**Unmanned pond-feeding boat: product brief**

**Who and why**
- Fish farms and research ponds feed by hand from the bank, so feed lands unevenly and nobody knows how much.
- We need a small battery-driven boat that follows a route on its own and drops weighed portions at waypoints.

**Feeding**
- Carry 7.5 kg of pellets.
- Drop portions of 400 g, each known by weight.
- One person refills it by hand from above.

**On the water**
- At least 0.5 m/s in still water, for 45 minutes on a charge.
- Full, it keeps 50 mm of freeboard and floats in 200 mm of water.
- A leak at the drive must not sink or capsize the full boat.
- Weed is common. A fouled drive must not burn out, and the boat should still steer home.

**Handling**
- At most 1.05 m long, 0.75 m wide and 0.9 m high.
- At most 16 kg empty; two people carry it, sometimes full.
- It can be set down on flat ground without resting on anything that drives or steers it.
- Motors are changed with hand tools, without cutting anything open.
- One switch stops every drive.

**Environment**
- Fresh water up to 30 °C, sun, rain, splash and feed dust.

**Must fit**
- Our three-cell 11.1 V, 5 Ah packs, 170 × 50 × 28 mm, swapped at the pond.
- Our autopilot, 82 × 50 × 16 mm, which asks for a portion over one signal wire. Its lights must be visible from outside.

**Volume and cost**
- 10 boats a year.
- A middle-priced product: cost matters, but so does coming back to shore.
- Processes and suppliers are open.

## Design

**Keeping 7.5 kg of feed upright**

I start from the full boat. Budgeting 12.5 kg for the boat and 7.5 kg for feed gives 20 kg. Pellets flow best by gravity, so the feed has to sit high, with gate, scale and drop below it. That puts the feed about 0.5 m over the keel, the rest at about 0.18 m, and the common centre of gravity near 0.30 m.

A single hull with 0.235 m² of waterplane, 0.70 m long and 0.33 m wide, has its metacentre at 0.045 + 0.70·0.33³/12/0.020 ≈ 0.15 m. It capsizes. The same area in two hulls 498 mm apart gives 0.045 + 2·0.117·0.249²/0.020 ≈ 0.77 m, nearly half a metre of margin. A single barge as wide as the brief allows would stay upright too, but it would need a well through its floor for the feed. Two hulls leave open water under the middle, so a portion can fall straight through the deck. A spreader would throw feed further, but the boat already goes to each waypoint.

Each hull is 702.5 × 160 × 160 mm with a 62 mm pointed bow. Together they sink 1/(2·0.117) ≈ 4.3 mm per kilogram, so the mean draught is about 55 mm empty and 87 mm full.

For 20 hulls a year I don't want to make and keep a mould. I use flat plywood panels 10 mm thick, routed or sawn, on a 25 mm routed floor with a bevelled chine. Bulkheads sit in housings that locate them for gluing. Epoxy holds the joints, and glass tape covers the seams at the chine and the corners.

Two 20 mm square teak beams cross both hulls and bolt to the bulkheads. The worst case is two people carrying the full boat by one hull: about 36 N m at that hull's inner side, 18 N m a beam, and over 1.26 cm³ of section about 14 MPa. Teak takes several times that.

**From hopper to water**

The hopper is a bought 15-litre water bottle, neck down and cut to 9 litres. Its shoulder runs smoothly into the neck, with no seams to catch feed; a sheet hopper would need a moulded or glued neck. Four M4 bolts hang it in the top ring of a cedar tower: 75 N/4 ≈ 19 N each, under 5 MPa on the 1 mm PET.

A 3 mm acetal blade swings under the 45 mm neck on a servo. It swings at a radius of 55 mm, and 60° puts its straight flank 26 mm from the bore's centre, which clears the bore's 22.5 mm radius. Even if the feed presses like a liquid, 830 kg/m³ · 9.81 · 0.28 m on 15.9 cm² is 3.6 N, so friction asks about 0.1 N m of a servo rated at 0.5. The spout's rim supports the blade from below. The spout hangs on two posts clear of the blade and is cut away on the closing side, so pushed pellets fall into the bucket.

I could weigh the whole hopper, but that needs a 10 kg cell, of which a portion is 4%. A bucket on a 5 kg bar cell makes it 8%, and the tower stays rigid. The bucket holds 126 × 136 × 48 mm ≈ 0.8 litre; 400 g of light pellets at 0.65 kg/l needs 0.62. A second servo tips it over a chute between the hulls. The cell bends only about 0.06 mm at 5 kg, so an overload screw stands 0.08 mm under it and takes over near 5·0.08/0.06 ≈ 6.7 kg.

**Driving low without drowning the motor**

A level shaft inside the hull sits at least 10 + 18 = 28 mm over the keel because of the motor's radius. A 40 mm propeller then reaches 48 mm, only 7 mm under the empty waterline, and sucks air. I slope the shaft 18° through the floor, which puts the propeller's middle 12 mm below the keel and its upper tips about 48 mm under water.

Each hull has a slow-wound 540 motor. I estimate 0.028 N m per propeller at full throttle. At 11.1 V the motor stalls at 0.185 N m and runs free at 5,550 rpm, so it turns 5,550·(1 − 0.028/0.185) ≈ 4,700 rpm. Its rating is 0.03 N m. The stainless shaft runs in acetal bushes, which keep their bore in water, inside a brass tube with a lip seal at the inboard end.

The hull is closed, so the heat must go into the pond. The motor lies in a milled aluminium mount whose foot passes through the floor and ends as a 14 mm fin. With weed on the propeller, the controller's 4 A limit makes 4²·1.09 Ω ≈ 17.5 W. At an estimated 1.7 K/W at rest that is 30 K, or 60 °C in a 30 °C pond. A 55 °C thermostat in the motor lead opens first. The same mount's bore locates the stern tube, so no wood lies in the alignment.

A printed skeg carries the tube and reaches 34 mm below the keel. Ashore the boat rests on bows and skegs, with the propellers nearly 5 mm clear.

**Steering with one propeller fouled**

Steering by thrust alone needs no further moving parts, but weed on one propeller takes the steering with it. I add two rudders in the propellers' race. At 0.9 m/s and full helm a blade sees ½·1000·0.9²·0.01·1.2 ≈ 5 N about 40 mm behind its stock: 0.4 N m for both. One servo, rated 0.5 and peaking at 1.5 N m, moves them through 30 mm arms and two links. If a blade jams, a 2 N m stall at 45° puts 94 N in the tie rod and about 130 MPa in the 8 mm stock.

**Ten boats a year**

Nothing here pays for a mould. Odd plastic shapes are sintered in PA12, flat pieces laser-cut, routed or sawn, metal ones milled, turned or bent from sheet, and the tower's posts and rails sawn from cedar. Motors, servos, propellers, seals, load cell, autopilot and radios are bought; the two circuit boards are made for the boat.

The autopilot and both boards sit in a gasketed smoked-acrylic box, through which the lights show. Split glands close round leads whose plugs have already passed the wall. The battery lies on deck, on a hook-and-loop pad. Each speed controller sits on its hatch cover, and its motor lead has slack, so the cover can be laid aside.

Floors get their skegs, mounts and tubes first, then bulkheads and sides. The beams join the hulls, and side foam, stern foam and deck follow. Rudders, steering and motors go in next, then scale, tower, hopper, roof and box. To change a motor I lift the cover, loosen one coupling screw, remove the clamp's two screws, slide the motor 9 mm forward and lift it out. For refilling, two thumb screws free the rear roof panel.

**Against the brief**

- Feed, 7.5 kg: partly missed. The structure carries it, but 9 litres hold only about 6 kg of usual pellets. It takes 7.5/0.65 ≈ 11.5 litres, so the bottle must be cut about 55 mm higher and the roof raised as much.
- 400 g by weight: capacity met; accuracy afloat to be tested.
- Size: met, about 930 × 670 × 774 mm; with higher roof and hulls, 774 + 55 + 30 = 859 mm high, and with strap handles at most 670 + 2·10 = 690 mm wide.
- Mass: budget 12.5 kg; plywood hulls could bring it to about 14.3 kg. The higher sides, 30 mm of 10 mm plywood over 2·1.8 m, add 0.7 kg at 0.65 kg/l; with a guessed 0.5 kg for handles, battery box and taller hopper that makes 15.5 of the 16 kg. To be weighed. Carried full, the beams hold; the glued joints are to be tested, and there are no handles. Each hull needs two straps that lie flat, within 10 mm of its side.
- Speed: estimated 0.9 m/s, to be tested.
- Endurance: 5 Ah · 0.8/(2·1.8 + 1 A) ≈ 52 minutes, to be tested.
- Freeboard and draught: estimated 55 mm at the full stern and 140 mm to the skegs for a 12.5 kg boat, to be tested. At 14.3 kg it would sink about 8 mm more and miss the 50 mm. The hull sides must be 30 mm higher, and the rudder brackets, blade necks and motor-room foam with them: a 16 kg boat then keeps 55 − 3.5·4.3 + 30 ≈ 70 mm, less what the added mass and higher feed put on its stern trim.
- Leak at the drive: 2.3 litres of foam in each motor room should keep the boat upright, heeled 3° and trimmed 8°, with one corner awash. To be tested. The middle rooms have no foam, so a hole there is not covered.
- Weed: motor protection and steering on one propeller to be tested.
- Ground: met, with little clearance. Refilling and motor change: met.
- One switch: met, but it is on the boat; there is no separate remote stop.
- Rain: partly missed. The box is sealed; the battery, its plugs and the motor plugs lie in the open. The pack and its plugs need a vented, splash-proof box, and the motor leads sealed plugs.
- Autopilot and pack: met. Cost: not costed.

I also accept some upkeep. The overload gap needs a feeler gauge, the stern tubes are greased by hand with the shaft out, and the lower rudder bushes run under water when the boat is full.

The model that follows has none of these changes yet. Before release I make them all, weigh a hopper filled with usual pellets, lift the full boat by its handles, and work out trim and the flooded boat again with the feed higher and the boat at 16 kg.

design.py (build123d, millimetres) builds the pieces and their assembly, and ends with product, the parts list, where each made piece names the folder of its shop programs. Its other words: bodies: what moves as one, the first standing still; joins: how the copies of a body hold; joints: a tree, each at 0 in the pose drawn; loops: pins that close a linkage; cables: drawn only; order: each copy with the way it comes from, and how far; show: about six seconds of the product at work; carries: the load of its use; yearly: how many are made in a year; spec: the ratings, loads, sizes and flows of such a product; drives: what moves each axis; tools: tool points with their payload. Part 1 of 3:

FILE: design.py
"""Fish-feeding catamaran. x to port, y aft from the shoulder of the bow, z up from the skegs' lower edge."""
import math

from build123d import *


YEARLY, VOLTS = 10, 11.1
UP = (Align.CENTER, Align.CENTER, Align.MIN)
DOWN = (Align.CENTER, Align.CENTER, Align.MAX)
SIDES = (-1, 1)  # starboard, port
CLEAR = {3: 3.4, 4: 4.5, 5: 5.5}  # clearance holes, ISO 273
SUNK = {3: 6.7, 4: 9, 5: 11.2}  # countersinks for ISO 10642
PITCH = {3: 0.5, 4: 0.7, 5: 0.8}
WOOD_HOLE, WOOD_HEAD, WOOD_PILOT = 3.2, 6, 1.8  # for 3 mm wood screws
INSERT_HOLE, INSERT_DEPTH, INSERT_L = 6, 13, 10  # M4 inserts in wood
TAPPING_HOLE, TAPPING_PILOT = 4, 2.7  # for 3.5 mm tapping screws
WASHER_T = {3: 0.5, 4: 0.8}
LEAD_IN = 0.4


def sin(degrees):
    return math.sin(math.radians(degrees))


def cos(degrees):
    return math.cos(math.radians(degrees))


def tan(degrees):
    return math.tan(math.radians(degrees))


def facing(at, outward):
    """A place on a face, with z out of the material."""
    return Plane(at, z_dir=outward).location


def cover_screws(width, length, inset):
    """At the corners of a frame and in the middle of each side."""
    return [(s * (width / 2 - inset), length / 2 + t * (length / 2 - inset)) for s in (-1, 0, 1) for t in (-1, 0, 1) if s or t]


# Hulls; heights from the keel
KEEL = 34  # the skegs' depth
HULL_X, HULL_L, HULL_W, HULL_H, BOW_L, WALL = 249, 702.5, 160, 160, 62, 10
BOW_ANGLE = math.degrees(math.atan(2 * BOW_L / HULL_W))
BOW_FACE = math.hypot(BOW_L, HULL_W / 2)
BOTTOM_T, CHINE, CHINE_ANGLE = 25, 19, 30
LIP, POCKET_R = 5, 7  # rim inside the panels, pocket corners
PANEL_H = HULL_H - CHINE
BULKHEAD_T, HOUSING, HOUSING_PLAY = 5, 4, 0.2
CROSS_W = HULL_W - 2 * (WALL - HOUSING)  # transom and bulkheads
FOAM, FOAM_Y = (120, 150, 120), 81  # in the bows
SIDE_FOAM, SIDE_FOAM_Y = (20, 154, 125), 546  # with the next two it keeps the loaded boat upright when a motor room floods
STERN_FOAM, STERN_FOAM_Y = (138, 62, 134), 657
HATCH_FOAM, HATCH_FOAM_Y = (94, 76, 55), 531  # it lifts out with the cover
BUNG_D, BUNG_BARREL, BUNG_FLANGE, BUNG_FLANGE_T, BUNG_WASHER_T, BUNG_AHEAD = 20, 26, 34, 2, 1.2, 20.5  # M20 drain bungs, ahead of the bulkheads
VENT_D, VENT_Y, VENT_Z, GLUE_LINE = 12, (90, 320), 140, 0.2  # M12 breathers, in the shelter of the deck
TAPE_W, TAPE_T = 25, 0.3  # glass tape on the seams under water
BAND_H, BAND_T, NAIL_INSET = 60, 6, 14
DECK_T, DECK_SETBACK, ROUTER_R = 6, 4, 3.5
BATTEN, BATTEN_L = 12, 2 * HULL_X - HULL_W - 1  # under the deck's front edge
SHEER = KEEL + HULL_H
DECK = SHEER + DECK_T

# Tower; heights from the deck
TOWER_Y, POST, POST_X = 310, 22, 115
RAIL_H, RAIL_T, RAIL_STAGGER = 30, 12, 6
RINGS = (15, 249, 393)  # middles of the base, middle and top rings
POST_H = RINGS[2] + RAIL_H / 2
RING_IN = POST_X + POST / 2
RING_OUT = RING_IN + RAIL_T
TOWER_BOLT_X, TOWER_BOLT_HOLE = 80, 4.2
UPRIGHT_Y, UPRIGHT_BOLTS = 75, (-7, 7)
RIDGE, ROOF_PITCH, ROOF_W, ROOF_SLOPE, ROOF_T = 574, 35, 350, 238, 4
ROOF_LAP, RIDGE_BEVEL = 9, 90 - 2 * ROOF_PITCH  # the rear panel laps over the front one's bevelled edge
APEX = RIDGE - ROOF_LAP * sin(ROOF_PITCH) - ROOF_T * cos(ROOF_PITCH)  # under the panels
GABLE_T, GABLE_HOUSING, GABLE_DEPTH, GABLE_REACH = 15, 9, 36, 140
GABLE_IN = RING_OUT + GABLE_HOUSING - GABLE_T
GABLE_X = GABLE_IN + GABLE_T / 2
GABLE_BOLT = -UPRIGHT_Y * tan(ROOF_PITCH) - 22  # from the apex
ROOF_SCREWS = (45, 140)  # down the slope; the rear panel has pegs in the lower places
PEG_L, PEG_HOLE = 18, INSERT_HOLE + 0.5
UPRIGHT_H = APEX - UPRIGHT_Y * tan(ROOF_PITCH) - 1 - RINGS[2]  # from the top ring's middle

# Cross beams, under the base ring
BEAM, BEAM_BEVEL, BEAM_BOLT_X = 20, 3, 45
BEAM_SECTION = [(s * y, z) for s in SIDES for y, z in [(BEAM / 2 - BEAM_BEVEL, -BEAM / 2), (BEAM / 2, BEAM_BEVEL - BEAM / 2), (BEAM / 2, BEAM / 2)][::s]]
BEAM_Y = [TOWER_Y + s * (RING_IN + RAIL_T / 2) for s in SIDES]
BEAM_L = 2 * (HULL_X + HULL_W / 2 - WALL - 1)
BULKHEAD_Y = [y + BEAM / 2 + BULKHEAD_T / 2 for y in BEAM_Y]
BUNGS = [(0, y - BUNG_AHEAD) for y in BULKHEAD_Y]

# Hopper: a water bottle, neck down; heights from its mouth
MOUTH = 188  # over the deck
NECK_D, NECK_BORE, NECK_H = 55, 45, 36
NECK_RING_D, NECK_RING_Z, NECK_RING_T = 63, 10, 2
HOPPER_R, HOPPER_H, HOPPER_WALL = 127, 280, 1
SHOULDER = [(47, 56), (80, 84), (104, 122), (120, 160), (HOPPER_R, 192)]
WAIST, WAIST_DEPTH, HOPPER_RIM_H = (228, 262), 3, 5  # the bottle is cut off in its next waist
HOPPER_LID_D, HOPPER_LID_T, LID_RING_W, LID_RING_T, KNOB_D, KNOB_H = 258, 2, 4, 3, 20, 16  # the ring hangs outside the rim

# Standard hobby servo, 40 x 20, with a 25-tooth spline; heights from the underside of its ears
SERVO_L, SERVO_W, SERVO_EARS, SERVO_EAR_T, SERVO_UP, SERVO_DOWN, SERVO_AXIS = 40.4, 20, 54.5, 2.5, 10, 26.7, 10.1
SERVO_MID = SERVO_AXIS - SERVO_L / 2
SERVO_HOLES = [(SERVO_MID + s * 49.5 / 2, t * 5) for s in SIDES for t in SIDES]
SERVO_WINDOW = (SERVO_L + 0.8, SERVO_W + 0.8)
SPLINE_D, SPLINE_TOP, COLLAR_TOP, HORN_TOP = 5.9, 15.4, 11.6, 16.6
HORN_D, HORN_T, HORN_HOLE_R, HORN_SCREW_D = 20, 2.5, 7, 5.4
HORN_HOLES = [(s * HORN_HOLE_R, 0) for s in SIDES]
SERVO_LEAD = (SERVO_AXIS, 0, 4 - SERVO_DOWN)

# Gate; heights from the underside of its body
GATE_FLOOR, COLLAR_R, COLLAR_H, COLLAR_SLIT = 4, 36, 26, 1
LUG_X, LUG_W, LUG_L, LUG_Z = 40, 12, 11, 19
GATE_ARM, GATE_SWING = 55, 60
BLADE_R, BLADE_HUB_R, BLADE_T, BLADE_PLAY, BLADE_BEVEL = 27, 13, 3, 0.5, 2.5
SPOUT_WALL, SPOUT_L, SPOUT_RELIEF, RELIEF_X = 3, 11, 7, -8
HANGER_R, HANGER_D, HANGER_ANGLES = 39, 8, (190, 270)  # they stand more than a pellet clear of the blade
GATE_SERVO_Z = HORN_TOP - BLADE_PLAY

# Bucket and scale
BUCKET_Z, BUCKET_W, BUCKET_L, BUCKET_H, BUCKET_FOOT, BUCKET_WALL, BUCKET_R = 79, 130, 150, 50, 130, 2, 8
CRADLE_X, CRADLE_T, CRADLE_W, CHEEK_H, CHEEK_NOSE = 82.5, 3, 32, 36, 24
BUCKET_HORN_X = HORN_TOP - SERVO_EAR_T - CRADLE_X
PIVOT_X, PIVOT_L = 77.5, 10  # the hub traps the bush
PIVOT_BUSH = (6, 8, 4, 12, 1)  # bore, seat, length, flange, its thickness
CELL_AFT, CELL_L, CELL_S, CELL_PITCH, CELL_SPAN = 97, 80, 12.7, 15, 55  # bar load cell, 80 x 12.7 x 12.7
CELL_FREE = [s * CELL_PITCH / 2 for s in SIDES]
CELL_FIXED = [CELL_SPAN + x for x in CELL_FREE]
CELL_BASE_X, CELL_BASE_W, CELL_BASE_T, CELL_BASE_STEP, CELL_STEP_X = (-25, 75), 25, 15, 11, 41
CELL_BASE_SCREWS, CELL_SPACER_T, OVERLOAD_GAP, OVERLOAD_L = (-15, 28), 3, 0.08, 25  # the gap is set from under the deck, to a feeler gauge with the nut tight
CRADLE_Z = CELL_BASE_T + CELL_S + CELL_SPACER_T
CRADLE_AXIS = BUCKET_Z - CRADLE_Z
CHUTE_Y, CHUTE_W, CHUTE_L, CHUTE_R, CHUTE_H, CHUTE_WALL, CHUTE_FLANGE = 290, 150, 192, 10, 30, 2, 6

# Shaft line; stations (_S) run aft along the shaft from where its axis leaves the keel
SHAFT_SLOPE, SHAFT_EXIT_Y, SHAFT_D, RUNNING_PLAY = 18, 668, 4, 0.04
TUBE_D, TUBE_L, TUBE_END_S, TUBE_HEAD_D, TUBE_HEAD_L = 10, 106, 22, 16, 14
TUBE_S = TUBE_END_S - TUBE_L
SEAL_D, SEAL_W, SEAL_SEAT, BUSH_RECESS_D, BUSH_RECESS = 12, 6, 9, 10, 10.5
CIRCLIP_AT, CIRCLIP_T, CIRCLIP_GROOVE_D, CIRCLIP_GROOVE_W = 1.8, 1, 12.5, 1.1  # DIN 472 12 x 1, ahead of the seal
SHAFT_BUSH = (SHAFT_D, 5.5, 6, 9.5, 0.75)
THRUST_S = TUBE_END_S + SHAFT_BUSH[4]
DOG_S, DOG_D, DOG_L, DOG_TONGUE, DOG_TONGUE_H = THRUST_S + WASHER_T[4], 12, 8, 2.5, 2
DOG_BORE = SHAFT_D + 0.02  # it passes over the thread
PROP_S, PROP_HUB_D, PROP_HUB_L, PROP_PITCH = DOG_S + DOG_L, 11, 14, 32
PROP_BLADE = [(4, 9, 2), (8, 14, 1.7), (13, 17, 1.3), (17, 14, 1), (19.8, 5, 0.8)]  # radius, chord, thickness
COUPLING_D, COUPLING_L, COUPLING_HUB, COUPLING_SCREWS = 14, 24, 8, (3.5, 20)
COUPLING_S = TUBE_S - 11 - COUPLING_L
MOTOR_S, MOTOR_D, MOTOR_L, MOTOR_BOSS, MOTOR_SHAFT, MOTOR_SCREW_X = COUPLING_S - 6, 35.8, 50, 13, 3.175, 12.5  # 540 can
MOTOR_TAG_X, MOTOR_TAG_L = 12, 6
SHAFT_S, SHAFT_L, SHAFT_THREAD_L, FLAT_DEPTH, FLAT_L = COUPLING_S + COUPLING_L - COUPLING_HUB, 155, 10, 0.5, 6  # it ends in the coupling's rear hub
NOSE_D, NOSE_L, NOSE_CONE = 3, 9, 2  # the nose takes its flat through the seal untouched, and the cone opens the lip
COLLAR_FRONT, MOUNT_L, MOUNT_BAR, BAR_CORNER = TUBE_S + 2 - MOTOR_S, TUBE_S + TUBE_HEAD_L - 2 - MOTOR_S, 22, 6.5  # from the motor's face
SADDLE_W, SADDLE_L, SADDLE_LUG, SADDLE_DEPTH, SADDLE_RELIEF, WEB_R = 50, 40, 8, 22, 1, 8.5
FOOT_Y, FOOT_L, FOOT_T, FOOT_SHOULDER, FOOT_R, FOOT_PLAY = 536, 44, 8, 10, 3.5, 0.5  # the mount's foot passes through the floor
COOLER_DEPTH, COOLER_RAKE, COOLER_R = 14, 16, 5  # and stands in the pond as a cooling fin
CLAMP_L, CLAMP_H, CLAMP_LUG, CLAMP_TOP_W, CLAMP_SCREW_X = 20, 22.5, 14, 36, 21.5  # heights from the motor's axis
CUTOUT_PITCH, CUTOUT_EAR_T, CUTOUT_TAG_X, CUTOUT_H, CUTOUT_HOLE_DEPTH = 24, 0.7, 6, 20, 6.5  # half-inch disc thermostat
SKEG_Y, SKEG_L, SKEG_W, SKEG_PLAY, SKEG_FLANGE, SKEG_FLANGE_T, SKEG_NOTCH = 641, 88, 20, 0.2, 5, 2, 8
FIN, FIN_T = [(606, 0), (654, -KEEL), (682, -KEEL), (685, 0)], 6  # the boat stands on these, with propellers and rudders clear of the ground

# Hatches, over the motors, couplings and seals
HATCH_Y, HATCH_W, HATCH_L, COVER_T, COVER_R, COAMING_W, COAMING_T = 468, 138, 156, 3, 4, 20, 9
HATCH_FRAME, HATCH_SCREWS = (HATCH_W, HATCH_L, COAMING_W), cover_screws(HATCH_W, HATCH_L, 8)
GASKET_T, GASKET_W, REBATE_W, REBATE_DEPTH, OPENING_R = 3, 5.5, 6, 2, 8  # a cover on its land squeezes the foam by a third

# Rudders and steering
STOCK_Y, STOCK_D, HELM, TILLER_R = 742, 8, 45, 30
STOCK_BUSH = (STOCK_D, 10, 5.5, 15, 1)
HOLDER_Z, HOLDER_H, HOLDER_T, HOLDER_L, HOLDER_STEP, HOLDER_PLAY = 132, 56, 16, 40, 12, 0.5
BLADE_SCREWS, HOLDER_SET = [(28, s * 14) for s in SIDES], (-12, 12)
RUDDER_T, RUDDER_BALANCE, RUDDER_FOOT, RUDDER_NECK = 3, 20, -26, (12.5, 44)
RUDDER_HEAD = HOLDER_Z + HOLDER_H / 2
RUDDER = [(RUDDER_NECK[0], 100), (-RUDDER_BALANCE, 34), (-RUDDER_BALANCE, RUDDER_FOOT), (68, RUDDER_FOOT), (122, 26), (RUDDER_NECK[1], 38),
          (RUDDER_NECK[1], RUDDER_HEAD), (RUDDER_NECK[0], RUDDER_HEAD)]  # aft of the stock, over the keel
BRACKET_T, BRACKET_W, BRACKET_NOSE, BRACKET_REACH = 3, 40, 10, STOCK_Y - HULL_L
BRACKET_H = HOLDER_H + 2 * (STOCK_BUSH[4] + HOLDER_PLAY + BRACKET_T)
BRACKET_BOLTS, TEE_NUT_HOLE = [(s * 12, t * 11) for s in SIDES for t in SIDES], 5.5
PLATE_X, PLATE_Y, PLATE_W, PLATE_L, PLATE_T, PLATE_R = 236, 626, 146, 132, 4, 4  # the stern plates overhang the transoms
SERVO_PLATE_W, SERVO_PLATE_Y, SERVO_PLATE_L = 132, 20, 110  # from the stern plate's front edge
BEARER_X, BEARER_Y, BEARER_W, BEARER_L, BEARER_T, BEARER_HOLES = 54, 8, 20, 88, 12, (22, 78)  # two under each plate
PLATE_SCREWS = [(s * BEARER_X, BEARER_Y + y) for s in SIDES for y in BEARER_HOLES]
PLATE_TOP = DECK + BEARER_T + PLATE_T
STEER_X, HOUSING_H, HOUSING_L, HOUSING_W = 192, 27.5, 61, 28
HOUSING_SCREWS = [(SERVO_MID + s * 25.5, s * 9) for s in SIDES]
HOUSING_Z, ARM_T = PLATE_TOP + PLATE_T, 4
ARM_TOP = HOUSING_Z + HOUSING_H + HORN_TOP
TILLER_D, TILLER_H, TILLER_BORE = 20, 43, 30
CROSS_BOLT_Z, CROSS_BOLT_HOLE, CROSS_BOLT_GRIP = 22, 3.1, 18  # through tiller and stock
STOCK_Z = KEEL + HOLDER_Z - BRACKET_H / 2 - 2
STOCK_L = ARM_TOP - TILLER_H + TILLER_BORE - STOCK_Z
BALL_W, ROD_END_L, ROD_ENGAGED = 6, 21, 8  # M3 rod end
TIE_L = HULL_X + STEER_X - 2 * (ROD_END_L - ROD_ENGAGED)
TIE_D, TIE_END_L, TIE_THREAD_L = 4, 14, 12
DRAG_L = 30

# Electronics box; y from its front face, heights from the deck
BOX_Y, BOX_W, BOX_L, BOX_H, BOX_T, LID_SLOPE = 10, 210, 145, 108, 3, 19
BOX_IN = BOX_W - 2 * BOX_T
RIM_L, RIM_W, RIM_T, RIM_HOLE, RIM_HOLE_DEPTH = BOX_L / cos(LID_SLOPE), 16, 8, 4, 6
LID_W, LID_L, LID_EAVE = 240, 200, 40
RIM_FRAME, LID_SCREWS = (BOX_W, RIM_L, RIM_W), cover_screws(BOX_W, RIM_L, 5)
BOX_BOLTS = [(s * 60, BOX_L / 2 + t * 50) for s in SIDES for t in SIDES]
BOARD_W, BOARD_L, BOARD_T, BOARD_X, STANDOFF_H = 60, 90, 1.6, 58, 8  # the boards lift out through the rim
BOARD_HOLES = [(s * (BOARD_W / 2 - 4), t * (BOARD_L / 2 - 4)) for s in SIDES for t in SIDES]
POWER_SOCKETS = {"battery": (-15, 24), "switch": (-15, -26), "port": (15, -10), "starboard": (15, 14), "feeder": (15, -27), "autopilot": (15, 30)}
XT60_PITCH, XH_PITCH = 7.2, 2.5
FEEDER_SOCKETS = {"supply": (-13, -39), "trigger": (-23, 2), "bucket": (-14, 39), "gate": (-1, 39), "cell": (13.5, 39)}
PILOT, PILOT_Y, PAD_T = (50, 82, 16), 50, 5
GLAND_SMALL, GLAND_LARGE, GLAND_PLAY, SWITCH_HOLE = 16, 20, 0.25, 12.2  # split glands: XH and XT30 plugs pass the small hole and its nut, XT60 plugs the large
STARBOARD_GLANDS = {"battery": (122, 122, GLAND_LARGE), "trunk": (122, 78, GLAND_LARGE)}
PORT_GLANDS = {"trunk": (112, 118, GLAND_LARGE), "receiver": (40, 70, GLAND_SMALL)}
BACK_GLANDS, BACK_GLAND_Z = {"bucket": -60, "gate": -20, "steering": 20, "cell": 60}, 125
SWITCH_AT = (16, 70)

# On deck
MAST_AT, MAST_H, MAST_FOOT_T, MAST_BOLT_Y, PUCK_D, PUCK_H = (152, 88), 152, 3, 12, 54, 15
BATTERY_AT, BATTERY, BATTERY_PAD_T = (-264, 262), (50, 170, 28), 2
ESC_AT, ESC = (272, 516), (34, 56, 14)  # on the hatch covers
DECK_GLAND_Y = 586
MOTOR_PLUG, MOTOR_PLUG_Y, XT30_PITCH = (10.2, 20, 5.2), 562, 5
STEERING_PLUG, STEERING_PLUG_Y = (10, 34, 7), 380  # on the tower's port middle rail
THIN_LEAD, TRUNK_D, CLIP_PAD_T = 3, 8, 1.5


# ---------------------------------------------------------------- hulls and deck

def hull_plan(inset=0):
    """The hull's five corners, anticlockwise, that far inside its skin."""
    half, shoulder = HULL_W / 2 - inset, inset * (1 - sin(BOW_ANGLE)) / cos(BOW_ANGLE)
    return [(0, inset / cos(BOW_ANGLE) - BOW_L), (half, shoulder), (half, HULL_L - inset), (-half, HULL_L - inset), (-half, shoulder)]


def bottom_pockets():
    """Webs stay under the bulkheads"""
    stem, port, stern, _, starboard = hull_plan(WALL + LIP)
    half, (fore, aft) = port[0], BULKHEAD_Y
    outlines = [[stem, port, (half, fore - BULKHEAD_T), (-half, fore - BULKHEAD_T), starboard]]
    spans = (fore + BULKHEAD_T, aft - BULKHEAD_T), (aft + BULKHEAD_T, stern[1])
    outlines += [[(-half, a), (half, a), (half, b), (-half, b)] for a, b in spans]
    pockets = []
    for corners in outlines:
        with BuildSketch() as pocket:
            Polygon(*corners, align=None)
            fillet(pocket.vertices(), POCKET_R)
        pockets.append(pocket.sketch)
    return pockets


def skeg_root(beyond=0):
    """The part of the skeg that fills the slot in the floor, or the outline that far outside it."""
    with BuildSketch() as root:
        with Locations((0, SKEG_Y)):
            RectangleRounded(SKEG_W + 2 * beyond, SKEG_L + 2 * beyond, POCKET_R + beyond)
    return root.sketch


def foot_slot():
    """For the motor mount's foot, which is bedded in thickened epoxy"""
    with BuildSketch() as slot:
        with Locations((0, FOOT_Y)):
            SlotCenterToCenter(FOOT_L + FOOT_R - FOOT_PLAY, FOOT_T + 2 * FOOT_PLAY, rotation=90)
    return slot.sketch


def make_hull_bottom():
    with BuildPart() as bottom:
        for z, inset in ((0, CHINE * tan(CHINE_ANGLE)), (CHINE, 0)):
            with BuildSketch(Plane.XY.offset(z)):
                Polygon(*hull_plan(inset), align=None)
        loft(ruled=True)
        with BuildSketch(Plane.XY.offset(CHINE)):  # the panels stand in the rebate round this lip
            Polygon(*hull_plan(WALL), align=None)
        extrude(amount=BOTTOM_T - CHINE)
        for pocket in bottom_pockets():
            extrude(Pos(0, 0, WALL) * pocket, BOTTOM_T, mode=Mode.SUBTRACT)
        for slot in (skeg_root(SKEG_PLAY), foot_slot()):
            extrude(slot, WALL, mode=Mode.SUBTRACT)
        with Locations(*[facing((x, y, 0), (0, 0, -1)) for x, y in BUNGS]):  # the bow and middle rooms drain aft
            CounterBoreHole(BUNG_BARREL / 2 + GLUE_LINE, BUNG_FLANGE / 2 + GLUE_LINE, BUNG_FLANGE_T, WALL)
    return bottom.part


def side_housings():
    """From and to along a side: two housings for the bulkheads and the rebate for the transom."""
    return [(y - (BULKHEAD_T + HOUSING_PLAY) / 2, y + (BULKHEAD_T + HOUSING_PLAY) / 2) for y in BULKHEAD_Y] + [(HULL_L - WALL, HULL_L)]


def make_outer_side():
    with BuildPart() as side:
        Box(HULL_L, PANEL_H, WALL, align=(Align.MIN, Align.CENTER, Align.MIN))
        for start, end in side_housings():
            with Locations((start, 0, WALL)):
                Box(end - start, PANEL_H, HOUSING, align=(Align.MIN, Align.CENTER, Align.MAX), mode=Mode.SUBTRACT)
    return side.part


def notch_outline(y):
    """A notch of the beam's own section, with a glue line, from one top corner to the other"""
    play, top = HOUSING_PLAY / 2, PANEL_H / 2
    return [(y + a + math.copysign(play, a), min(top - BEAM / 2 + z + math.copysign(play, z), top)) for a, z in BEAM_SECTION]


def make_port_inner_side():
    with BuildPart() as side:
        add(make_outer_side())
        with BuildSketch():
            for y in BEAM_Y:
                Polygon(*notch_outline(y), align=None)
        extrude(amount=WALL, mode=Mode.SUBTRACT)
        with Locations(*[(y, VENT_Z - CHINE - PANEL_H / 2) for y in VENT_Y]):
            Hole(VENT_D / 2 + GLUE_LINE)
    return side.part


def make_starboard_inner_side():
    with BuildPart() as side:
        add(make_port_inner_side())
        mirror(about=Plane.XZ, mode=Mode.REPLACE)
    return side.part


def make_bow_panel():
    with BuildPart() as panel:
        with BuildSketch():  # mitred to the stem and to the side's square end
            Polygon((0, 0), (BOW_FACE, 0), (BOW_FACE - WALL / tan(BOW_ANGLE), WALL), (WALL * tan(BOW_ANGLE), WALL), align=None)
        extrude(amount=PANEL_H / 2, both=True)
    return panel.part


def make_transom():
    with BuildPart() as transom:
        with Locations((0, CHINE)):
            Box(CROSS_W, PANEL_H, WALL, align=(Align.CENTER, Align.MIN, Align.MIN))
        with Locations(*[(x, HOLDER_Z + z) for x, z in BRACKET_BOLTS]):
            Hole(TEE_NUT_HOLE / 2)
    return transom.part


def make_bulkhead():
    with BuildPart() as bulkhead:
        with Locations((0, BOTTOM_T)):
            Box(CROSS_W, HULL_H - BOTTOM_T, BULKHEAD_T, align=(Align.CENTER, Align.MIN, Align.MIN))
        with Locations(*[(s * BEAM_BOLT_X, HULL_H - BEAM / 2) for s in SIDES]):
            Hole(CLEAR[4] / 2)
    return bulkhead.part


def make_side_band():
    nose = BAND_T / cos(BOW_ANGLE)
    with BuildPart() as band:
        with BuildSketch():
            Polygon((0, -nose), (BAND_T, BAND_T * tan(BOW_ANGLE) - nose), (BAND_T, HULL_L), (0, HULL_L), align=None)
        extrude(amount=BAND_H / 2, both=True)
    return band.part


def make_bow_band():
    skew = BAND_T * tan(BOW_ANGLE)
    with BuildPart() as band:
        with BuildSketch():
            Polygon((-skew, -BAND_T), (BOW_FACE - skew, -BAND_T), (BOW_FACE, 0), (0, 0), align=None)
        extrude(amount=BAND_H / 2, both=True)
    return band.part


def make_deck_batten():
    with BuildPart() as batten:
        Box(BATTEN_L, BATTEN, BATTEN)
    return batten.part


BEAM_BOLTS = [s * HULL_X + t * BEAM_BOLT_X for s in SIDES for t in SIDES]


def make_cross_beam():
    with BuildPart() as beam:
        with BuildSketch(Plane.YZ):
            Polygon(*BEAM_SECTION, align=None)
        extrude(amount=BEAM_L / 2, both=True)
        with Locations(*[Pos(x, 0, 0) * Rot(90, 0, 0) for x in BEAM_BOLTS], *[Pos(s * TOWER_BOLT_X, 0, 0) for s in SIDES]):
            Hole(CLEAR[4] / 2)
    return beam.part


TOWER_BOLTS = [(s * TOWER_BOLT_X, y) for y in BEAM_Y for s in SIDES]
DECK_BOLTS = [(x, BOX_Y + y) for x, y in BOX_BOLTS] + [(MAST_AT[0], MAST_AT[1] + s * MAST_BOLT_Y) for s in SIDES]
CELL_SCREWS = [(x, TOWER_Y + CELL_AFT) for x in (*CELL_BASE_SCREWS, 0)]  # the last is the overload screw


def opening(width, length, frame, beyond=0):
    """The opening in a frame, or the outline that far outside it."""
    with BuildSketch() as outline:
        with Locations((0, length / 2)):
            RectangleRounded(width - 2 * (frame - beyond), length - 2 * (frame - beyond), OPENING_R + beyond)
    return outline.sketch


def make_deck():
    inner, outer = HULL_X - HULL_W / 2, HULL_X + HULL_W / 2
    half = [(inner, DECK_SETBACK), (inner, 0), (HULL_X, -BOW_L), (outer, 0), (outer, HULL_L)]
    with BuildPart() as deck:
        with BuildSketch() as plan:
            Polygon(*half, *[(-x, y) for x, y in reversed(half)], align=None)
            fillet(plan.vertices().filter_by_position(Axis.Y, 1, DECK_SETBACK + 1), ROUTER_R)
            with Locations((0, CHUTE_Y)):
                RectangleRounded(CHUTE_W + 1, CHUTE_L + 1, CHUTE_R + 0.5, mode=Mode.SUBTRACT)
        extrude(amount=DECK_T)
        with Locations(*TOWER_BOLTS, *DECK_BOLTS, *CELL_SCREWS):
            Hole(CLEAR[4] / 2)
        with Locations(*[(s * HULL_X, HATCH_Y) for s in SIDES]):
            add(rebated_opening(HATCH_FRAME, DECK_T), mode=Mode.SUBTRACT)
            with Locations(*HATCH_SCREWS):
                Hole(INSERT_HOLE / 2)
    return deck.part


def rebated_opening(frame, thickness):
    """What is cut from a frame: its opening, and round it the gasket's rebate."""
    with BuildPart() as cut:
        extrude(opening(*frame), thickness)
        extrude(Pos(0, 0, thickness) * opening(*frame, REBATE_W), -REBATE_DEPTH)
    return cut.part


def gasket(frame):
    with BuildPart() as ring:
        extrude(opening(*frame, GASKET_W), GASKET_T)
        extrude(opening(*frame), GASKET_T, mode=Mode.SUBTRACT)
    return ring.part


def make_coaming():
    """It lies under the deck, stiffens the opening and takes the inserts in blind holes"""
    with BuildPart() as coaming:
        with BuildSketch():
            RectangleRounded(HATCH_W, HATCH_L, COVER_R, align=(Align.CENTER, Align.MIN))
        extrude(amount=COAMING_T)
        extrude(opening(*HATCH_FRAME), COAMING_T, mode=Mode.SUBTRACT)
        with Locations(*[(x, y, COAMING_T) for x, y in HATCH_SCREWS]):
            Hole(INSERT_HOLE / 2, INSERT_DEPTH - DECK_T)
    return coaming.part


def make_hatch_gasket():
    return gasket(HATCH_FRAME)


def make_hatch_cover():
    with BuildPart() as cover:
        with BuildSketch():
            RectangleRounded(HATCH_W, HATCH_L, COVER_R, align=(Align.CENTER, Align.MIN))
        extrude(amount=COVER_T)
        with Locations(*HATCH_SCREWS):
            Hole(CLEAR[4] / 2)
        with Locations((0, DECK_GLAND_Y - HATCH_Y)):
            Hole((GLAND_SMALL + GLAND_PLAY) / 2)
    return cover.part


def make_plate_bearer():
    with BuildPart() as bearer:
        Box(BEARER_W, BEARER_L, BEARER_T, align=(Align.CENTER, Align.MIN, Align.MIN))
        with Locations(*[(0, y) for y in BEARER_HOLES]):
            Hole(INSERT_HOLE / 2)
    return bearer.part


def stern_plate(side, width=PLATE_W, front=0, length=PLATE_L):
    """y runs from the stern plate's front edge."""
    with BuildPart() as plate:
        with BuildSketch():
            with Locations((0, front)):
                RectangleRounded(width, length, PLATE_R, align=(Align.CENTER, Align.MIN))
        extrude(amount=PLATE_T)
        with Locations(*PLATE_SCREWS):
            Hole(CLEAR[4] / 2)
        with Locations((side * (HULL_X - PLATE_X), STOCK_Y - PLATE_Y)):
            Hole(STOCK_D / 2 + 1.5)
        if side > 0:
            with Locations(*[(STEER_X - PLATE_X - x, STOCK_Y - PLATE_Y - y) for x, y in HOUSING_SCREWS]):
                Hole(TAPPING_HOLE / 2)
    return plate.part


def make_starboard_stern_plate():
    return stern_plate(-1)


def make_port_stern_plate():
    return stern_plate(1)


def make_servo_plate():  # it doubles the port stern plate
    return stern_plate(1, SERVO_PLATE_W, SERVO_PLATE_Y, SERVO_PLATE_L)


def make_chute():
    with BuildPart() as chute:
        with BuildSketch():
            RectangleRounded(CHUTE_W + 2 * CHUTE_FLANGE, CHUTE_L + 2 * CHUTE_FLANGE, CHUTE_R + CHUTE_FLANGE)
        extrude(amount=CHUTE_WALL)
        with BuildSketch():
            RectangleRounded(CHUTE_W, CHUTE_L, CHUTE_R)
        extrude(amount=-CHUTE_H)
        chamfer(chute.edges().group_by(Axis.Z)[0], 0.8)
        with BuildSketch():
            RectangleRounded(CHUTE_W - 2 * CHUTE_WALL, CHUTE_L - 2 * CHUTE_WALL, CHUTE_R - CHUTE_WALL)
        extrude(amount=CHUTE_H, both=True, mode=Mode.SUBTRACT)
    return chute.part


# ---------------------------------------------------------------- tower and roof

RAIL_SCREWS = [(s * POST_X, s * RAIL_STAGGER) for s in SIDES]  # staggered, so that they pass each other in the post
POST_PILOT_DEPTH = 18.5
POST_PILOTS = [((0, -POST / 2, z + RAIL_STAGGER), (0, -1, 0)) for z in RINGS] + [((POST / 2, 0, z - RAIL_STAGGER), (1, 0, 0)) for z in RINGS]


def make_post():
    with BuildPart() as post:
        Box(POST, POST, POST_H, align=UP)
        with Locations(*[facing(*pilot) for pilot in POST_PILOTS]):
            Hole(WOOD_PILOT / 2, POST_PILOT_DEPTH)
    return post.part


def make_middle_rail():
    """Each rail covers the end of the next. z = 0 lies on the posts."""
    with BuildPart() as rail:
        with Locations((-RING_IN, 0)):
            Box(RING_IN + RING_OUT, RAIL_H, RAIL_T, align=(Align.MIN, Align.CENTER, Align.MIN))
        with Locations(*[(x, y, RAIL_T) for x, y in RAIL_SCREWS]):
            CounterSinkHole(WOOD_HOLE / 2, WOOD_HEAD / 2, counter_sink_angle=90)
    return rail.part


def make_base_rail():
    with BuildPart() as rail:
        add(make_middle_rail())
        with Locations(*[facing((s * TOWER_BOLT_X, 0, RAIL_T / 2), (0, 1, 0)) for s in SIDES]):
            Hole(TOWER_BOLT_HOLE / 2)
    return rail.part


def make_top_rail():
    with BuildPart() as rail:
        add(make_middle_rail())
        Hole(CLEAR[4] / 2)  # the hopper's bolt
    return rail.part


def make_top_side_rail():
    with BuildPart() as rail:
        add(make_top_rail())
        with Locations(*[(s * UPRIGHT_Y, z) for s in SIDES for z in UPRIGHT_BOLTS]):
            Hole(CLEAR[3] / 2)
    return rail.part


UPRIGHT_HOLES = [*UPRIGHT_BOLTS, APEX + GABLE_BOLT - RINGS[2]]


def make_upright():
    rise = RAIL_H / 2 * tan(ROOF_PITCH)
    with BuildPart() as upright:
        with BuildSketch():
            Polygon((-RAIL_H / 2, -RAIL_H / 2), (RAIL_H / 2, -RAIL_H / 2), (RAIL_H / 2, UPRIGHT_H + rise), (-RAIL_H / 2, UPRIGHT_H - rise), align=None)
        extrude(amount=RAIL_T / 2, both=True)
        with Locations(*[(0, z) for z in UPRIGHT_HOLES]):
            Hole(CLEAR[3] / 2)
    return upright.part


GABLE_INSERTS = [((s * down * cos(ROOF_PITCH), -down * sin(ROOF_PITCH), GABLE_T / 2), (s * sin(ROOF_PITCH), cos(ROOF_PITCH), 0)) for s in SIDES for down in ROOF_SCREWS]  # mouth, way out


def make_gable():
    drop = GABLE_REACH * tan(ROOF_PITCH)
    with BuildPart() as gable:
        with BuildSketch() as outline:
            Polygon((0, 0), (-GABLE_REACH, -drop), (-GABLE_REACH, -drop - GABLE_DEPTH), (0, -GABLE_DEPTH), (GABLE_REACH, -drop - GABLE_DEPTH), (GABLE_REACH, -drop), align=None)
            fillet(outline.vertices().sort_by_distance((0, -GABLE_DEPTH))[0], 30)
        extrude(amount=GABLE_T)
        with Locations(*[(s * UPRIGHT_Y, 0, GABLE_T) for s in SIDES]):  # housings for the uprights
            Box(RAIL_H + HOUSING_PLAY, 2 * GABLE_REACH, GABLE_HOUSING, align=DOWN, mode=Mode.SUBTRACT)
        with Locations(*[(s * UPRIGHT_Y, GABLE_BOLT) for s in SIDES]):
            Hole(CLEAR[3] / 2)
        with Locations(*[facing(*hole) for hole in GABLE_INSERTS]):
            Hole(INSERT_HOLE / 2, INSERT_DEPTH)
    return gable.part


ROOF_HOLES = [(s * GABLE_X, y, ROOF_T) for s in SIDES for y in ROOF_SCREWS]
THUMB_HOLES, PEG_HOLES = ROOF_HOLES[::2], ROOF_HOLES[1::2]


def make_front_roof_panel():
    """y runs down the slope from the apex."""
    with BuildPart() as panel:
        with BuildSketch(Plane.YZ):
            Polygon((0, 0), (ROOF_SLOPE, 0), (ROOF_SLOPE, ROOF_T), (ROOF_T * tan(RIDGE_BEVEL), ROOF_T), align=None)
        extrude(amount=ROOF_W / 2, both=True)
        with Locations(*ROOF_HOLES):
            CounterSinkHole(CLEAR[4] / 2, SUNK[4] / 2, counter_sink_angle=90)
    return panel.part


def make_rear_roof_panel():
    """It comes off for refilling, and hangs on two pegs while its two thumb screws are out."""
    with BuildPart() as panel:
        with Locations((0, -ROOF_LAP)):
            Box(ROOF_W, ROOF_LAP + ROOF_SLOPE, ROOF_T, align=(Align.CENTER, Align.MIN, Align.MIN))
        for places, d in ((THUMB_HOLES, CLEAR[4]), (PEG_HOLES, PEG_HOLE)):
            with Locations(*places):
                Hole(d / 2)
    return panel.part


# ---------------------------------------------------------------- hopper, gate and scale

def bottle(inside):
    """The bottle's skin or its room. The top ring presses it flat where it is bolted."""
    wall = HOPPER_WALL * inside
    neck, r = (NECK_BORE if inside else NECK_D) / 2, HOPPER_R - wall
    curve = [(NECK_D / 2 - 1.5 * wall, NECK_H)] + [(a - 1.5 * wall, b) for a, b in SHOULDER[:-1]] + [(r, SHOULDER[-1][1])]
    waist = [(r, WAIST[0]), (r - WAIST_DEPTH, WAIST[0] + 5), (r - WAIST_DEPTH, WAIST[1] - 5), (r, WAIST[1])]
    rim = [(r, HOPPER_H - HOPPER_RIM_H - 5), (r - WAIST_DEPTH, HOPPER_H - HOPPER_RIM_H), (r - WAIST_DEPTH, HOPPER_H)]
    with BuildPart() as body:
        with BuildSketch(Plane.XZ):
            with BuildLine():
                Polyline((0, 0), (neck, 0), (neck, NECK_H - 8), curve[0])
                Spline(*curve, tangents=((0.5, 1), (0, 1)))
                Polyline(curve[-1], *waist, *rim, (0, HOPPER_H), (0, 0))
            make_face()
        revolve(axis=Axis.Z)
        Box(2 * (RING_IN - wall), 2 * (RING_IN - wall), HOPPER_H, align=UP, mode=Mode.INTERSECT)
    return body.part


def make_hopper():
    with BuildPart() as hopper:
        add(bottle(False))
        with Locations((0, 0, NECK_RING_Z)):
            Cylinder(NECK_RING_D / 2, NECK_RING_T, align=UP)
        add(bottle(True), mode=Mode.SUBTRACT)
        with Locations(*[facing((0, 0, RINGS[2] - MOUTH), way) for way in ((1, 0, 0), (0, 1, 0))]):
            Hole(CLEAR[4] / 2)
    return hopper.part


def make_hopper_lid():
    with BuildPart() as lid:
        Cylinder(HOPPER_LID_D / 2, HOPPER_LID_T, align=UP)
    return lid.part


def make_lid_ring():
    with BuildPart() as ring:
        Cylinder(HOPPER_LID_D / 2, LID_RING_T, align=UP)
        Hole(HOPPER_LID_D / 2 - LID_RING_W)
    return ring.part


def make_lid_knob():
    with BuildPart() as knob:
        Cylinder(KNOB_D / 2, KNOB_H, align=UP)
    return knob.part


def half_collar(side, bottom):
    """Half of the collar on the 55 mm bottle neck, with its lugs and the groove for the neck's ring."""
    with BuildPart() as collar:
        with BuildSketch(Plane.XY.offset(bottom)):
            Circle(COLLAR_R)
            Rectangle(2 * LUG_X + LUG_W, 2 * LUG_L)
            Circle(NECK_D / 2, mode=Mode.SUBTRACT)
            with Locations((0, side * (COLLAR_SLIT / 2 + COLLAR_R))):
                Rectangle(4 * COLLAR_R, 2 * COLLAR_R, mode=Mode.INTERSECT)
        extrude(amount=COLLAR_H - bottom)
        with Locations((0, 0, GATE_FLOOR + NECK_RING_Z - 0.5)):
            Cylinder(NECK_RING_D / 2 + 0.5, NECK_RING_T + 1, align=UP, mode=Mode.SUBTRACT)
        with Locations(*[facing((s * LUG_X, 0, LUG_Z), (0, 1, 0)) for s in SIDES]):
            Hole(CLEAR[4] / 2)
    return collar.part


def make_gate_body():
    slot = BLADE_T + 2 * BLADE_PLAY
    with BuildPart() as body:
        Cylinder(COLLAR_R, GATE_FLOOR, align=UP)
        add(half_collar(1, GATE_FLOOR))
        with BuildSketch():  # the servo's seat
            with Locations((-SERVO_MID, GATE_ARM)):
                RectangleRounded(HOUSING_L, HOUSING_W, 3)
            Polygon((-18, 28), (22, 25), (34, GATE_ARM - 10), (-18, GATE_ARM - 10), align=None)
            Circle(COLLAR_R - 3, mode=Mode.SUBTRACT)
            with Locations((-SERVO_MID, GATE_ARM)):
                Rectangle(*SERVO_WINDOW, mode=Mode.SUBTRACT)
        extrude(amount=GATE_SERVO_Z - SERVO_EAR_T)
        with Locations(*[(-x, GATE_ARM + y) for x, y in SERVO_HOLES]):
            Hole(TAPPING_PILOT / 2)
        with Locations((0, 0, -slot)):  # the spout's rim bears the feed's weight on the blade
            Cylinder(NECK_BORE / 2 + SPOUT_WALL, SPOUT_L, align=DOWN)
        with Locations((RELIEF_X, 0, -slot)):  # what the closing blade pushes ahead of it drops through here into the bucket
            Box(COLLAR_R, 2 * COLLAR_R, SPOUT_RELIEF, align=(Align.MAX, Align.CENTER, Align.MAX), mode=Mode.SUBTRACT)
        for z, height in ((0, GATE_FLOOR), (-slot - SPOUT_L, SPOUT_L - SPOUT_RELIEF)):  # two hangers carry the spout, so the slot is open all round
            with BuildSketch(Plane.XY.offset(z)):
                for angle in HANGER_ANGLES:
                    with Locations(Rot(0, 0, angle) * Pos(HANGER_R / 2, 0)):
                        SlotCenterToCenter(HANGER_R, HANGER_D)
            extrude(amount=height)
        with Locations(*[Rot(0, 0, angle) * Pos(HANGER_R, 0) for angle in HANGER_ANGLES]):
            Cylinder(HANGER_D / 2, slot + SPOUT_RELIEF, align=DOWN)
        Hole(NECK_BORE / 2)
    return body.part


def make_gate_clamp():
    return half_collar(-1, GATE_FLOOR + 0.5)


def make_gate_blade():
    lean = math.degrees(math.asin((BLADE_R - BLADE_HUB_R) / GATE_ARM))
    flank = [(BLADE_R * cos(lean), BLADE_R * sin(lean) - GATE_ARM), (BLADE_HUB_R * cos(lean), BLADE_HUB_R * sin(lean))]
    other = [(-x, y) for x, y in flank]
    with BuildPart() as blade:
        with BuildSketch():
            with BuildLine():
                Line(*flank)
                ThreePointArc(flank[1], (0, BLADE_HUB_R), other[1])
                Line(*other)
                ThreePointArc(other[0], (0, -GATE_ARM - BLADE_R), flank[0])
            make_face()
        extrude(amount=BLADE_T)
        chamfer(blade.edges().group_by(Axis.Z)[0], BLADE_BEVEL)  # the edge splits a caught pellet, or wedges it down
        Hole(HORN_SCREW_D / 2 + 0.3)
        with Locations(*HORN_HOLES):
            Hole(CLEAR[3] / 2)
    return blade.part


def tray(wall):
    with BuildPart() as body:
        for z, length in ((wall - BUCKET_H / 2, BUCKET_FOOT), (BUCKET_H / 2, BUCKET_L)):
            with BuildSketch(Plane.XY.offset(z)):
                RectangleRounded(BUCKET_W - 2 * wall, length - 2 * wall, BUCKET_R - wall)
        loft(ruled=True)
    return body.part


def make_bucket():
    with BuildPart() as bucket:
        add(tray(0))
        for side, diameter, end in ((-1, 26, -BUCKET_HORN_X), (1, 16, PIVOT_X)):  # hubs for the horn and the pivot
            with Locations(facing((side * end, 0, 0), (side, 0, 0))):
                Cylinder(diameter / 2, end - BUCKET_W / 2 + 1, align=DOWN)
        add(tray(BUCKET_WALL), mode=Mode.SUBTRACT)
        with Locations(facing((BUCKET_HORN_X, 0, 0), (-1, 0, 0))):
            Hole(HORN_SCREW_D / 2 + 0.3, 2)
        with Locations(*[facing((BUCKET_HORN_X, y, 0), (-1, 0, 0)) for y, _ in HORN_HOLES]):
            Hole(CLEAR[3] / 2, 10)
        with Locations(facing((PIVOT_X, 0, 0), (1, 0, 0))):  # M5 insert
            Hole(6 / 2, 11)
    return bucket.part


def channel(width, height, t, length):
    """A U of sheet along y, with bends of one thickness inside."""
    with BuildPart() as u:
        with BuildSketch(Plane.XZ):
            with Locations((0, height)):
                RectangleRounded(width, 2 * height, 2 * t)
                RectangleRounded(width - 2 * t, 2 * height - 2 * t, t, mode=Mode.SUBTRACT)
            Rectangle(width, height, align=(Align.CENTER, Align.MIN), mode=Mode.INTERSECT)
        extrude(amount=length, both=True)
    return u.part


def cheek_outline():
    """A cradle cheek, aft of the bucket's axis and above the cradle's underside."""
    front, back, low, high = CELL_AFT - CRADLE_W / 2, CELL_AFT + CRADLE_W / 2, CRADLE_AXIS - CHEEK_H / 2, CRADLE_AXIS + CHEEK_H / 2
    with BuildSketch() as cheek:
        Polygon((front, 0), (back, 0), (back, low), (front - 4, high), (-CHEEK_NOSE, high), (-CHEEK_NOSE, low), (front - 14, low), (front, low - 14), align=None)
        fillet(cheek.vertices().filter_by_position(Axis.Y, 1, high + 1), 8)
    return cheek.sketch


CRADLE_SERVO_HOLES = [(-x, CRADLE_AXIS + y) for x, y in SERVO_HOLES]


def make_cradle():
    cheek = Plane.YZ * cheek_outline()
    with BuildPart() as cradle:
        add(channel(2 * CRADLE_X, 2 * CRADLE_AXIS, CRADLE_T, 2 * CELL_AFT))
        extrude(cheek, CRADLE_X + 1, both=True, mode=Mode.INTERSECT)
        with BuildSketch(Plane.YZ):
            with Locations((-SERVO_MID, CRADLE_AXIS)):
                Rectangle(*SERVO_WINDOW)
            with Locations(*CRADLE_SERVO_HOLES):  # M3
                Circle(3 / 2)
        extrude(amount=-CRADLE_X, mode=Mode.SUBTRACT)
        with Locations(facing((CRADLE_X, 0, CRADLE_AXIS), (1, 0, 0))):  # H7 seat of the bush
            Hole(PIVOT_BUSH[1] / 2, CRADLE_T)
        with Locations(*[(x, CELL_AFT) for x in CELL_FREE]):
            Hole(CLEAR[4] / 2)
    return cradle.part


def make_cell_spacer():
    with BuildPart() as spacer:
        with BuildSketch():
            RectangleRounded(CELL_PITCH + 11, CELL_S, 2)
        extrude(amount=CELL_SPACER_T)
        with Locations(*[(x, 0) for x in CELL_FREE]):
            Hole(CLEAR[4] / 2)
    return spacer.part


def make_cell_base():
    start, end = CELL_BASE_X
    with BuildPart() as base:
        with Locations((start, 0)):
            Box(end - start, CELL_BASE_W, CELL_BASE_T, align=(Align.MIN, Align.CENTER, Align.MIN))
        with Locations((start, 0, CELL_BASE_STEP)):  # the cell bends freely over this step
            Box(CELL_STEP_X - start, CELL_BASE_W, CELL_BASE_T, align=(Align.MIN, Align.CENTER, Align.MIN), mode=Mode.SUBTRACT)
        with Locations(*[(x, 0) for x in (0, *CELL_BASE_SCREWS)]):  # M4: overload stop and deck screws
            Hole(4 / 2)
        with Locations(*[facing((x, 0, 0), (0, 0, -1)) for x in CELL_FIXED]):
            CounterSinkHole(CLEAR[5] / 2, SUNK[5] / 2, counter_sink_angle=90)
    return base.part


# ---------------------------------------------------------------- shaft line

TUBE_CHAMFER, SHAFT_CHAMFER = 0.5, 0.4
SHAFT_PLANE = Plane((0, SHAFT_EXIT_Y, 0), x_dir=(-1, 0, 0), z_dir=(0, cos(SHAFT_SLOPE), -sin(SHAFT_SLOPE)))  # on the hull: z aft along the shaft, y up

def make_skeg():
    """Bonded into the floor from below. It carries the stern tube, and stands ahead of the propeller."""
    front, back = TUBE_S + TUBE_HEAD_L, TUBE_END_S - 2
    with BuildPart() as skeg:
        with BuildSketch(Plane.YZ) as fin:
            Polygon(*FIN, align=None)
            fillet(fin.vertices().group_by(Axis.Y)[0], 5)
        extrude(amount=FIN_T / 2, both=True)
        chamfer([edge for side in skeg.faces().filter_by(Plane.YZ) for edge in side.edges() if edge.center().Z < -1], 1.5)
        with BuildSketch(SHAFT_PLANE.offset(front)):
            Circle(TUBE_HEAD_D / 2)
        extrude(amount=back - front)
        with Locations((0, SKEG_Y + SKEG_L / 2 - POCKET_R)):  # behind the slot it lies under the floor
            Box(SKEG_W, SKEG_L, WALL, align=(Align.CENTER, Align.MIN, Align.MIN), mode=Mode.SUBTRACT)
        extrude(skeg_root(), WALL)
        extrude(skeg_root(SKEG_FLANGE), -SKEG_FLANGE_T)
        with BuildSketch(SHAFT_PLANE.offset(front)):
            Circle(TUBE_D / 2 + SKEG_PLAY)
        extrude(amount=TUBE_L, mode=Mode.SUBTRACT)
        with BuildSketch():  # the flange is open over the tube's end, and the bedding epoxy fills the notch
            with Locations((0, SKEG_Y + SKEG_L / 2)):
                Rectangle(SKEG_NOTCH, 2 * POCKET_R)
            add(skeg_root(), mode=Mode.SUBTRACT)
        extrude(amount=-TUBE_D / 2, mode=Mode.SUBTRACT)
    return skeg.part


def make_stern_tube():
    with BuildPart() as tube:
        Cylinder((TUBE_HEAD_D - RUNNING_PLAY) / 2, TUBE_HEAD_L, align=UP)  # the motor mount's collar is bonded on this head
        Cylinder(TUBE_D / 2, TUBE_L, align=UP)
        Hole(SHAFT_BUSH[1] / 2)  # H7 for both bushes; it is packed with grease by hand while the shaft is out, so no pressure reaches the seal
        Cylinder(BUSH_RECESS_D / 2, BUSH_RECESS, align=UP, mode=Mode.SUBTRACT)
        Cylinder(SEAL_D / 2, SEAL_SEAT, align=UP, mode=Mode.SUBTRACT)  # H8 for the lip seal
        rims = tube.edges().filter_by(GeomType.CIRCLE).group_by(Axis.Z)
        chamfer([*rims[0], rims[-2].sort_by(SortBy.RADIUS)[-1], *rims[-1]], TUBE_CHAMFER)
        with Locations((0, 0, CIRCLIP_AT)):
            Cylinder(CIRCLIP_GROOVE_D / 2, CIRCLIP_GROOVE_W, align=UP, mode=Mode.SUBTRACT)
    return tube.part


def flat(middle, diameter):
    """A flat for a set screw: its start and end along the rod, and its height over the axis."""
    return middle - FLAT_L / 2, middle + FLAT_L / 2, diameter / 2 - FLAT_DEPTH


def flatted_rod(diameter, length, flats):
    """A ground rod along z with flats toward +y."""
    with BuildPart() as rod:
        Cylinder((diameter - RUNNING_PLAY) / 2, length, align=UP)
        chamfer(rod.edges().filter_by(GeomType.CIRCLE), SHAFT_CHAMFER)
        for start, end, height in flats:
            with Locations((0, height, start)):
                Box(diameter, diameter, end - start, align=(Align.CENTER, Align.MIN, Align.MIN), mode=Mode.SUBTRACT)
    return rod.part


SHAFT_FLATS = [flat(COUPLING_S + COUPLING_SCREWS[1] - SHAFT_S, NOSE_D), flat(DOG_S + DOG_L / 2 - SHAFT_S, SHAFT_D)]
STOCK_FLATS = [flat(KEEL + HOLDER_Z + z - STOCK_Z, STOCK_D) for z in HOLDER_SET]
STOCK_HOLE_Z = STOCK_L - TILLER_BORE + CROSS_BOLT_Z


def make_propeller_shaft():
    nose, outside = (NOSE_D - RUNNING_PLAY) / 2, SHAFT_D / 2
    with BuildPart() as shaft:
        add(flatted_rod(SHAFT_D, SHAFT_L, SHAFT_FLATS))
        with BuildSketch(Plane.XZ):
            Polygon((nose - SHAFT_CHAMFER, 0), (outside, 0), (outside, NOSE_L + NOSE_CONE), (nose, NOSE_L), (nose, SHAFT_CHAMFER), align=None)
        revolve(axis=Axis.Z, mode=Mode.SUBTRACT)
        with Locations((0, 0, SHAFT_L)):  # M4
            Cylinder(SHAFT_D / 2, SHAFT_THREAD_L, align=DOWN)
        chamfer(shaft.faces().sort_by(Axis.Z)[-1].outer_wire().edges(), SHAFT_CHAMFER)
    return shaft.part


def make_drive_dog():
    with BuildPart() as dog:
        Cylinder(DOG_D / 2, DOG_L + DOG_TONGUE_H, align=UP)
        with Locations(*[(s * (DOG_TONGUE + DOG_D) / 2, 0, DOG_L) for s in SIDES]):  # leaves the tongue for the propeller's slot
            Box(DOG_D, DOG_D, DOG_TONGUE_H, align=UP, mode=Mode.SUBTRACT)
        with Locations(facing((0, 0, 0), (0, 0, -1))):
            CounterSinkHole(DOG_BORE / 2, DOG_BORE / 2 + LEAD_IN, counter_sink_angle=90)
        with Locations(facing((0, DOG_D / 2, DOG_L / 2), (0, 1, 0))):  # M3
            Hole(3 / 2, DOG_D / 2)
    return dog.part


MOUNT_PLANE = SHAFT_PLANE.offset(MOTOR_S)
SPLIT, WEB_DEPTH, CLAMP_Z = COLLAR_SLIT / 2, 60, CLAMP_L / 2 - SADDLE_L
CLAMP_SCREWS, CUTOUT_SCREWS = ([(s * x, CLAMP_Z) for s in SIDES] for x in (CLAMP_SCREW_X, CUTOUT_PITCH / 2))
SADDLE_HALF = [(SADDLE_W / 2, -SPLIT), (SADDLE_W / 2, -SADDLE_LUG), (FOOT_T / 2, -SADDLE_DEPTH)]
BAR_HALF = [(MOUNT_BAR / 2 - BAR_CORNER, MOUNT_BAR / 2), (MOUNT_BAR / 2, MOUNT_BAR / 2 - BAR_CORNER), (MOUNT_BAR / 2, BAR_CORNER - MOUNT_BAR / 2), (FOOT_T / 2, BAR_CORNER - MOUNT_BAR + FOOT_T / 2)]


def webbed(half):
    """The corners of a section of the motor mount, from one half of its head, with the web below."""
    half = [*half, (FOOT_T / 2, -WEB_DEPTH)]
    return half + [(-x, y) for x, y in reversed(half)]


def mount_section(half):
    with BuildSketch() as section:
        Polygon(*webbed(half)[::-1], align=None)
        fillet([section.vertices().sort_by_distance((s * FOOT_T / 2, half[-1][1]))[0] for s in SIDES], WEB_R)
    return section.sketch


def foot_corners():
    """The web's lower edge in the mount's y and z, from the saddle's front to the collar's back."""
    front, back, under = FOOT_Y - FOOT_L / 2, FOOT_Y + FOOT_L / 2, BAR_HALF[-1][1]
    on_hull = [(front - FOOT_SHOULDER, WALL), (front, WALL), (front, 0), (front + COOLER_RAKE, -COOLER_DEPTH), (back, -COOLER_DEPTH), (back, WALL), (back + FOOT_SHOULDER, WALL)]
    foot = [tuple(MOUNT_PLANE.to_local_coords(Vector(0, y, z)))[1:] for y, z in on_hull]
    return [(-SADDLE_DEPTH - 5, -SADDLE_L), *foot, (under, COLLAR_FRONT - 3), (under, MOUNT_L)]


def mount_side():
    """The mount seen along x: foot and fin below, and the trough that is open from the saddle to the collar."""
    corners = foot_corners()
    with BuildSketch() as side:
        Polygon(*corners, (MOUNT_BAR / 2, MOUNT_L), (MOUNT_BAR / 2, COLLAR_FRONT), (-SPLIT, COLLAR_FRONT), (-SPLIT, -SADDLE_L), align=None)
        for rounded, radius in (((2, 6, 8), FOOT_R), ((4, 5), COOLER_R)):
            fillet([side.vertices().sort_by_distance(corners[k])[0] for k in rounded], radius)
    return side.sketch


def make_motor_mount():
    """The can lies in the saddle, on thermal paste, in line with the collar on the stern tube's head, and its heat runs down the foot into the pond. z runs aft from the motor's face."""
    saddle, bar, side = mount_section(SADDLE_HALF), mount_section(BAR_HALF), mount_side()
    with BuildPart() as mount:
        extrude(Pos(0, 0, -SADDLE_L) * saddle, SADDLE_L - SADDLE_RELIEF, dir=(0, 0, 1))
        extrude(Pos(0, 0, -SADDLE_RELIEF) * bar, SADDLE_RELIEF + MOUNT_L, dir=(0, 0, 1))
        extrude(Plane.YZ * side, SADDLE_W, both=True, mode=Mode.INTERSECT)
        Cylinder(MOTOR_D / 2, SADDLE_L, align=DOWN, mode=Mode.SUBTRACT)  # for the 540 can, whose face stops against the bar
        Hole(TUBE_HEAD_D / 2)  # H7; the coupling runs in its open length
        with Locations(*[facing((x, -SPLIT, z), (0, 1, 0)) for x, z in CLAMP_SCREWS]):  # M3
            Hole(3 / 2, SADDLE_DEPTH)
    return mount.part


def make_motor_clamp():
    """Its two screws draw it down on the can, a slit's width over the saddle. It carries the thermal cut-out."""
    with BuildPart() as clamp:
        with BuildSketch(Plane.XY.offset(-SADDLE_L)):
            with Locations((0, SPLIT)):
                Rectangle(SADDLE_W, CLAMP_LUG - SPLIT, align=(Align.CENTER, Align.MIN))
                Rectangle(CLAMP_TOP_W, CLAMP_H - SPLIT, align=(Align.CENTER, Align.MIN))
            Circle(MOTOR_D / 2, mode=Mode.SUBTRACT)
        extrude(amount=CLAMP_L)
        with Locations(*[facing((x, CLAMP_LUG, z), (0, 1, 0)) for x, z in CLAMP_SCREWS]):
            Hole(CLEAR[3] / 2, CLAMP_LUG)
        with Locations(*[facing((x, CLAMP_H, z), (0, 1, 0)) for x, z in CUTOUT_SCREWS]):  # M3
            Hole(3 / 2, CUTOUT_HOLE_DEPTH)
    return clamp.part


# ---------------------------------------------------------------- rudders

def bracket_ear():
    """An ear of the rudder bracket, aft of the transom."""
    with BuildSketch() as ear:
        Polygon((-BRACKET_W / 2, 0), (BRACKET_W / 2, 0), (BRACKET_W / 2, 16), (BRACKET_NOSE, BRACKET_REACH - 2), (BRACKET_NOSE, BRACKET_REACH + BRACKET_NOSE),
                (-BRACKET_NOSE, BRACKET_REACH + BRACKET_NOSE), (-BRACKET_NOSE, BRACKET_REACH - 2), (-BRACKET_W / 2, 16), align=None)
        fillet(ear.vertices().filter_by_position(Axis.Y, 1, 2 * BRACKET_REACH), 8)
    return ear.sketch


def make_rudder_bracket():
    """x is upright on the boat, and z = 0 lies on the transom."""
    ear = Plane.YZ * bracket_ear()
    with BuildPart() as bracket:
        add(channel(BRACKET_H, 2 * BRACKET_REACH, BRACKET_T, BRACKET_W))
        extrude(ear, BRACKET_H, both=True, mode=Mode.INTERSECT)
        with Locations(*[(z, x) for x, z in BRACKET_BOLTS]):
            Hole(CLEAR[4] / 2)
        with Locations(facing((0, 0, BRACKET_REACH), (1, 0, 0))):  # H7 seats of the bushes, in line
            Hole(STOCK_BUSH[1] / 2)
    return bracket.part
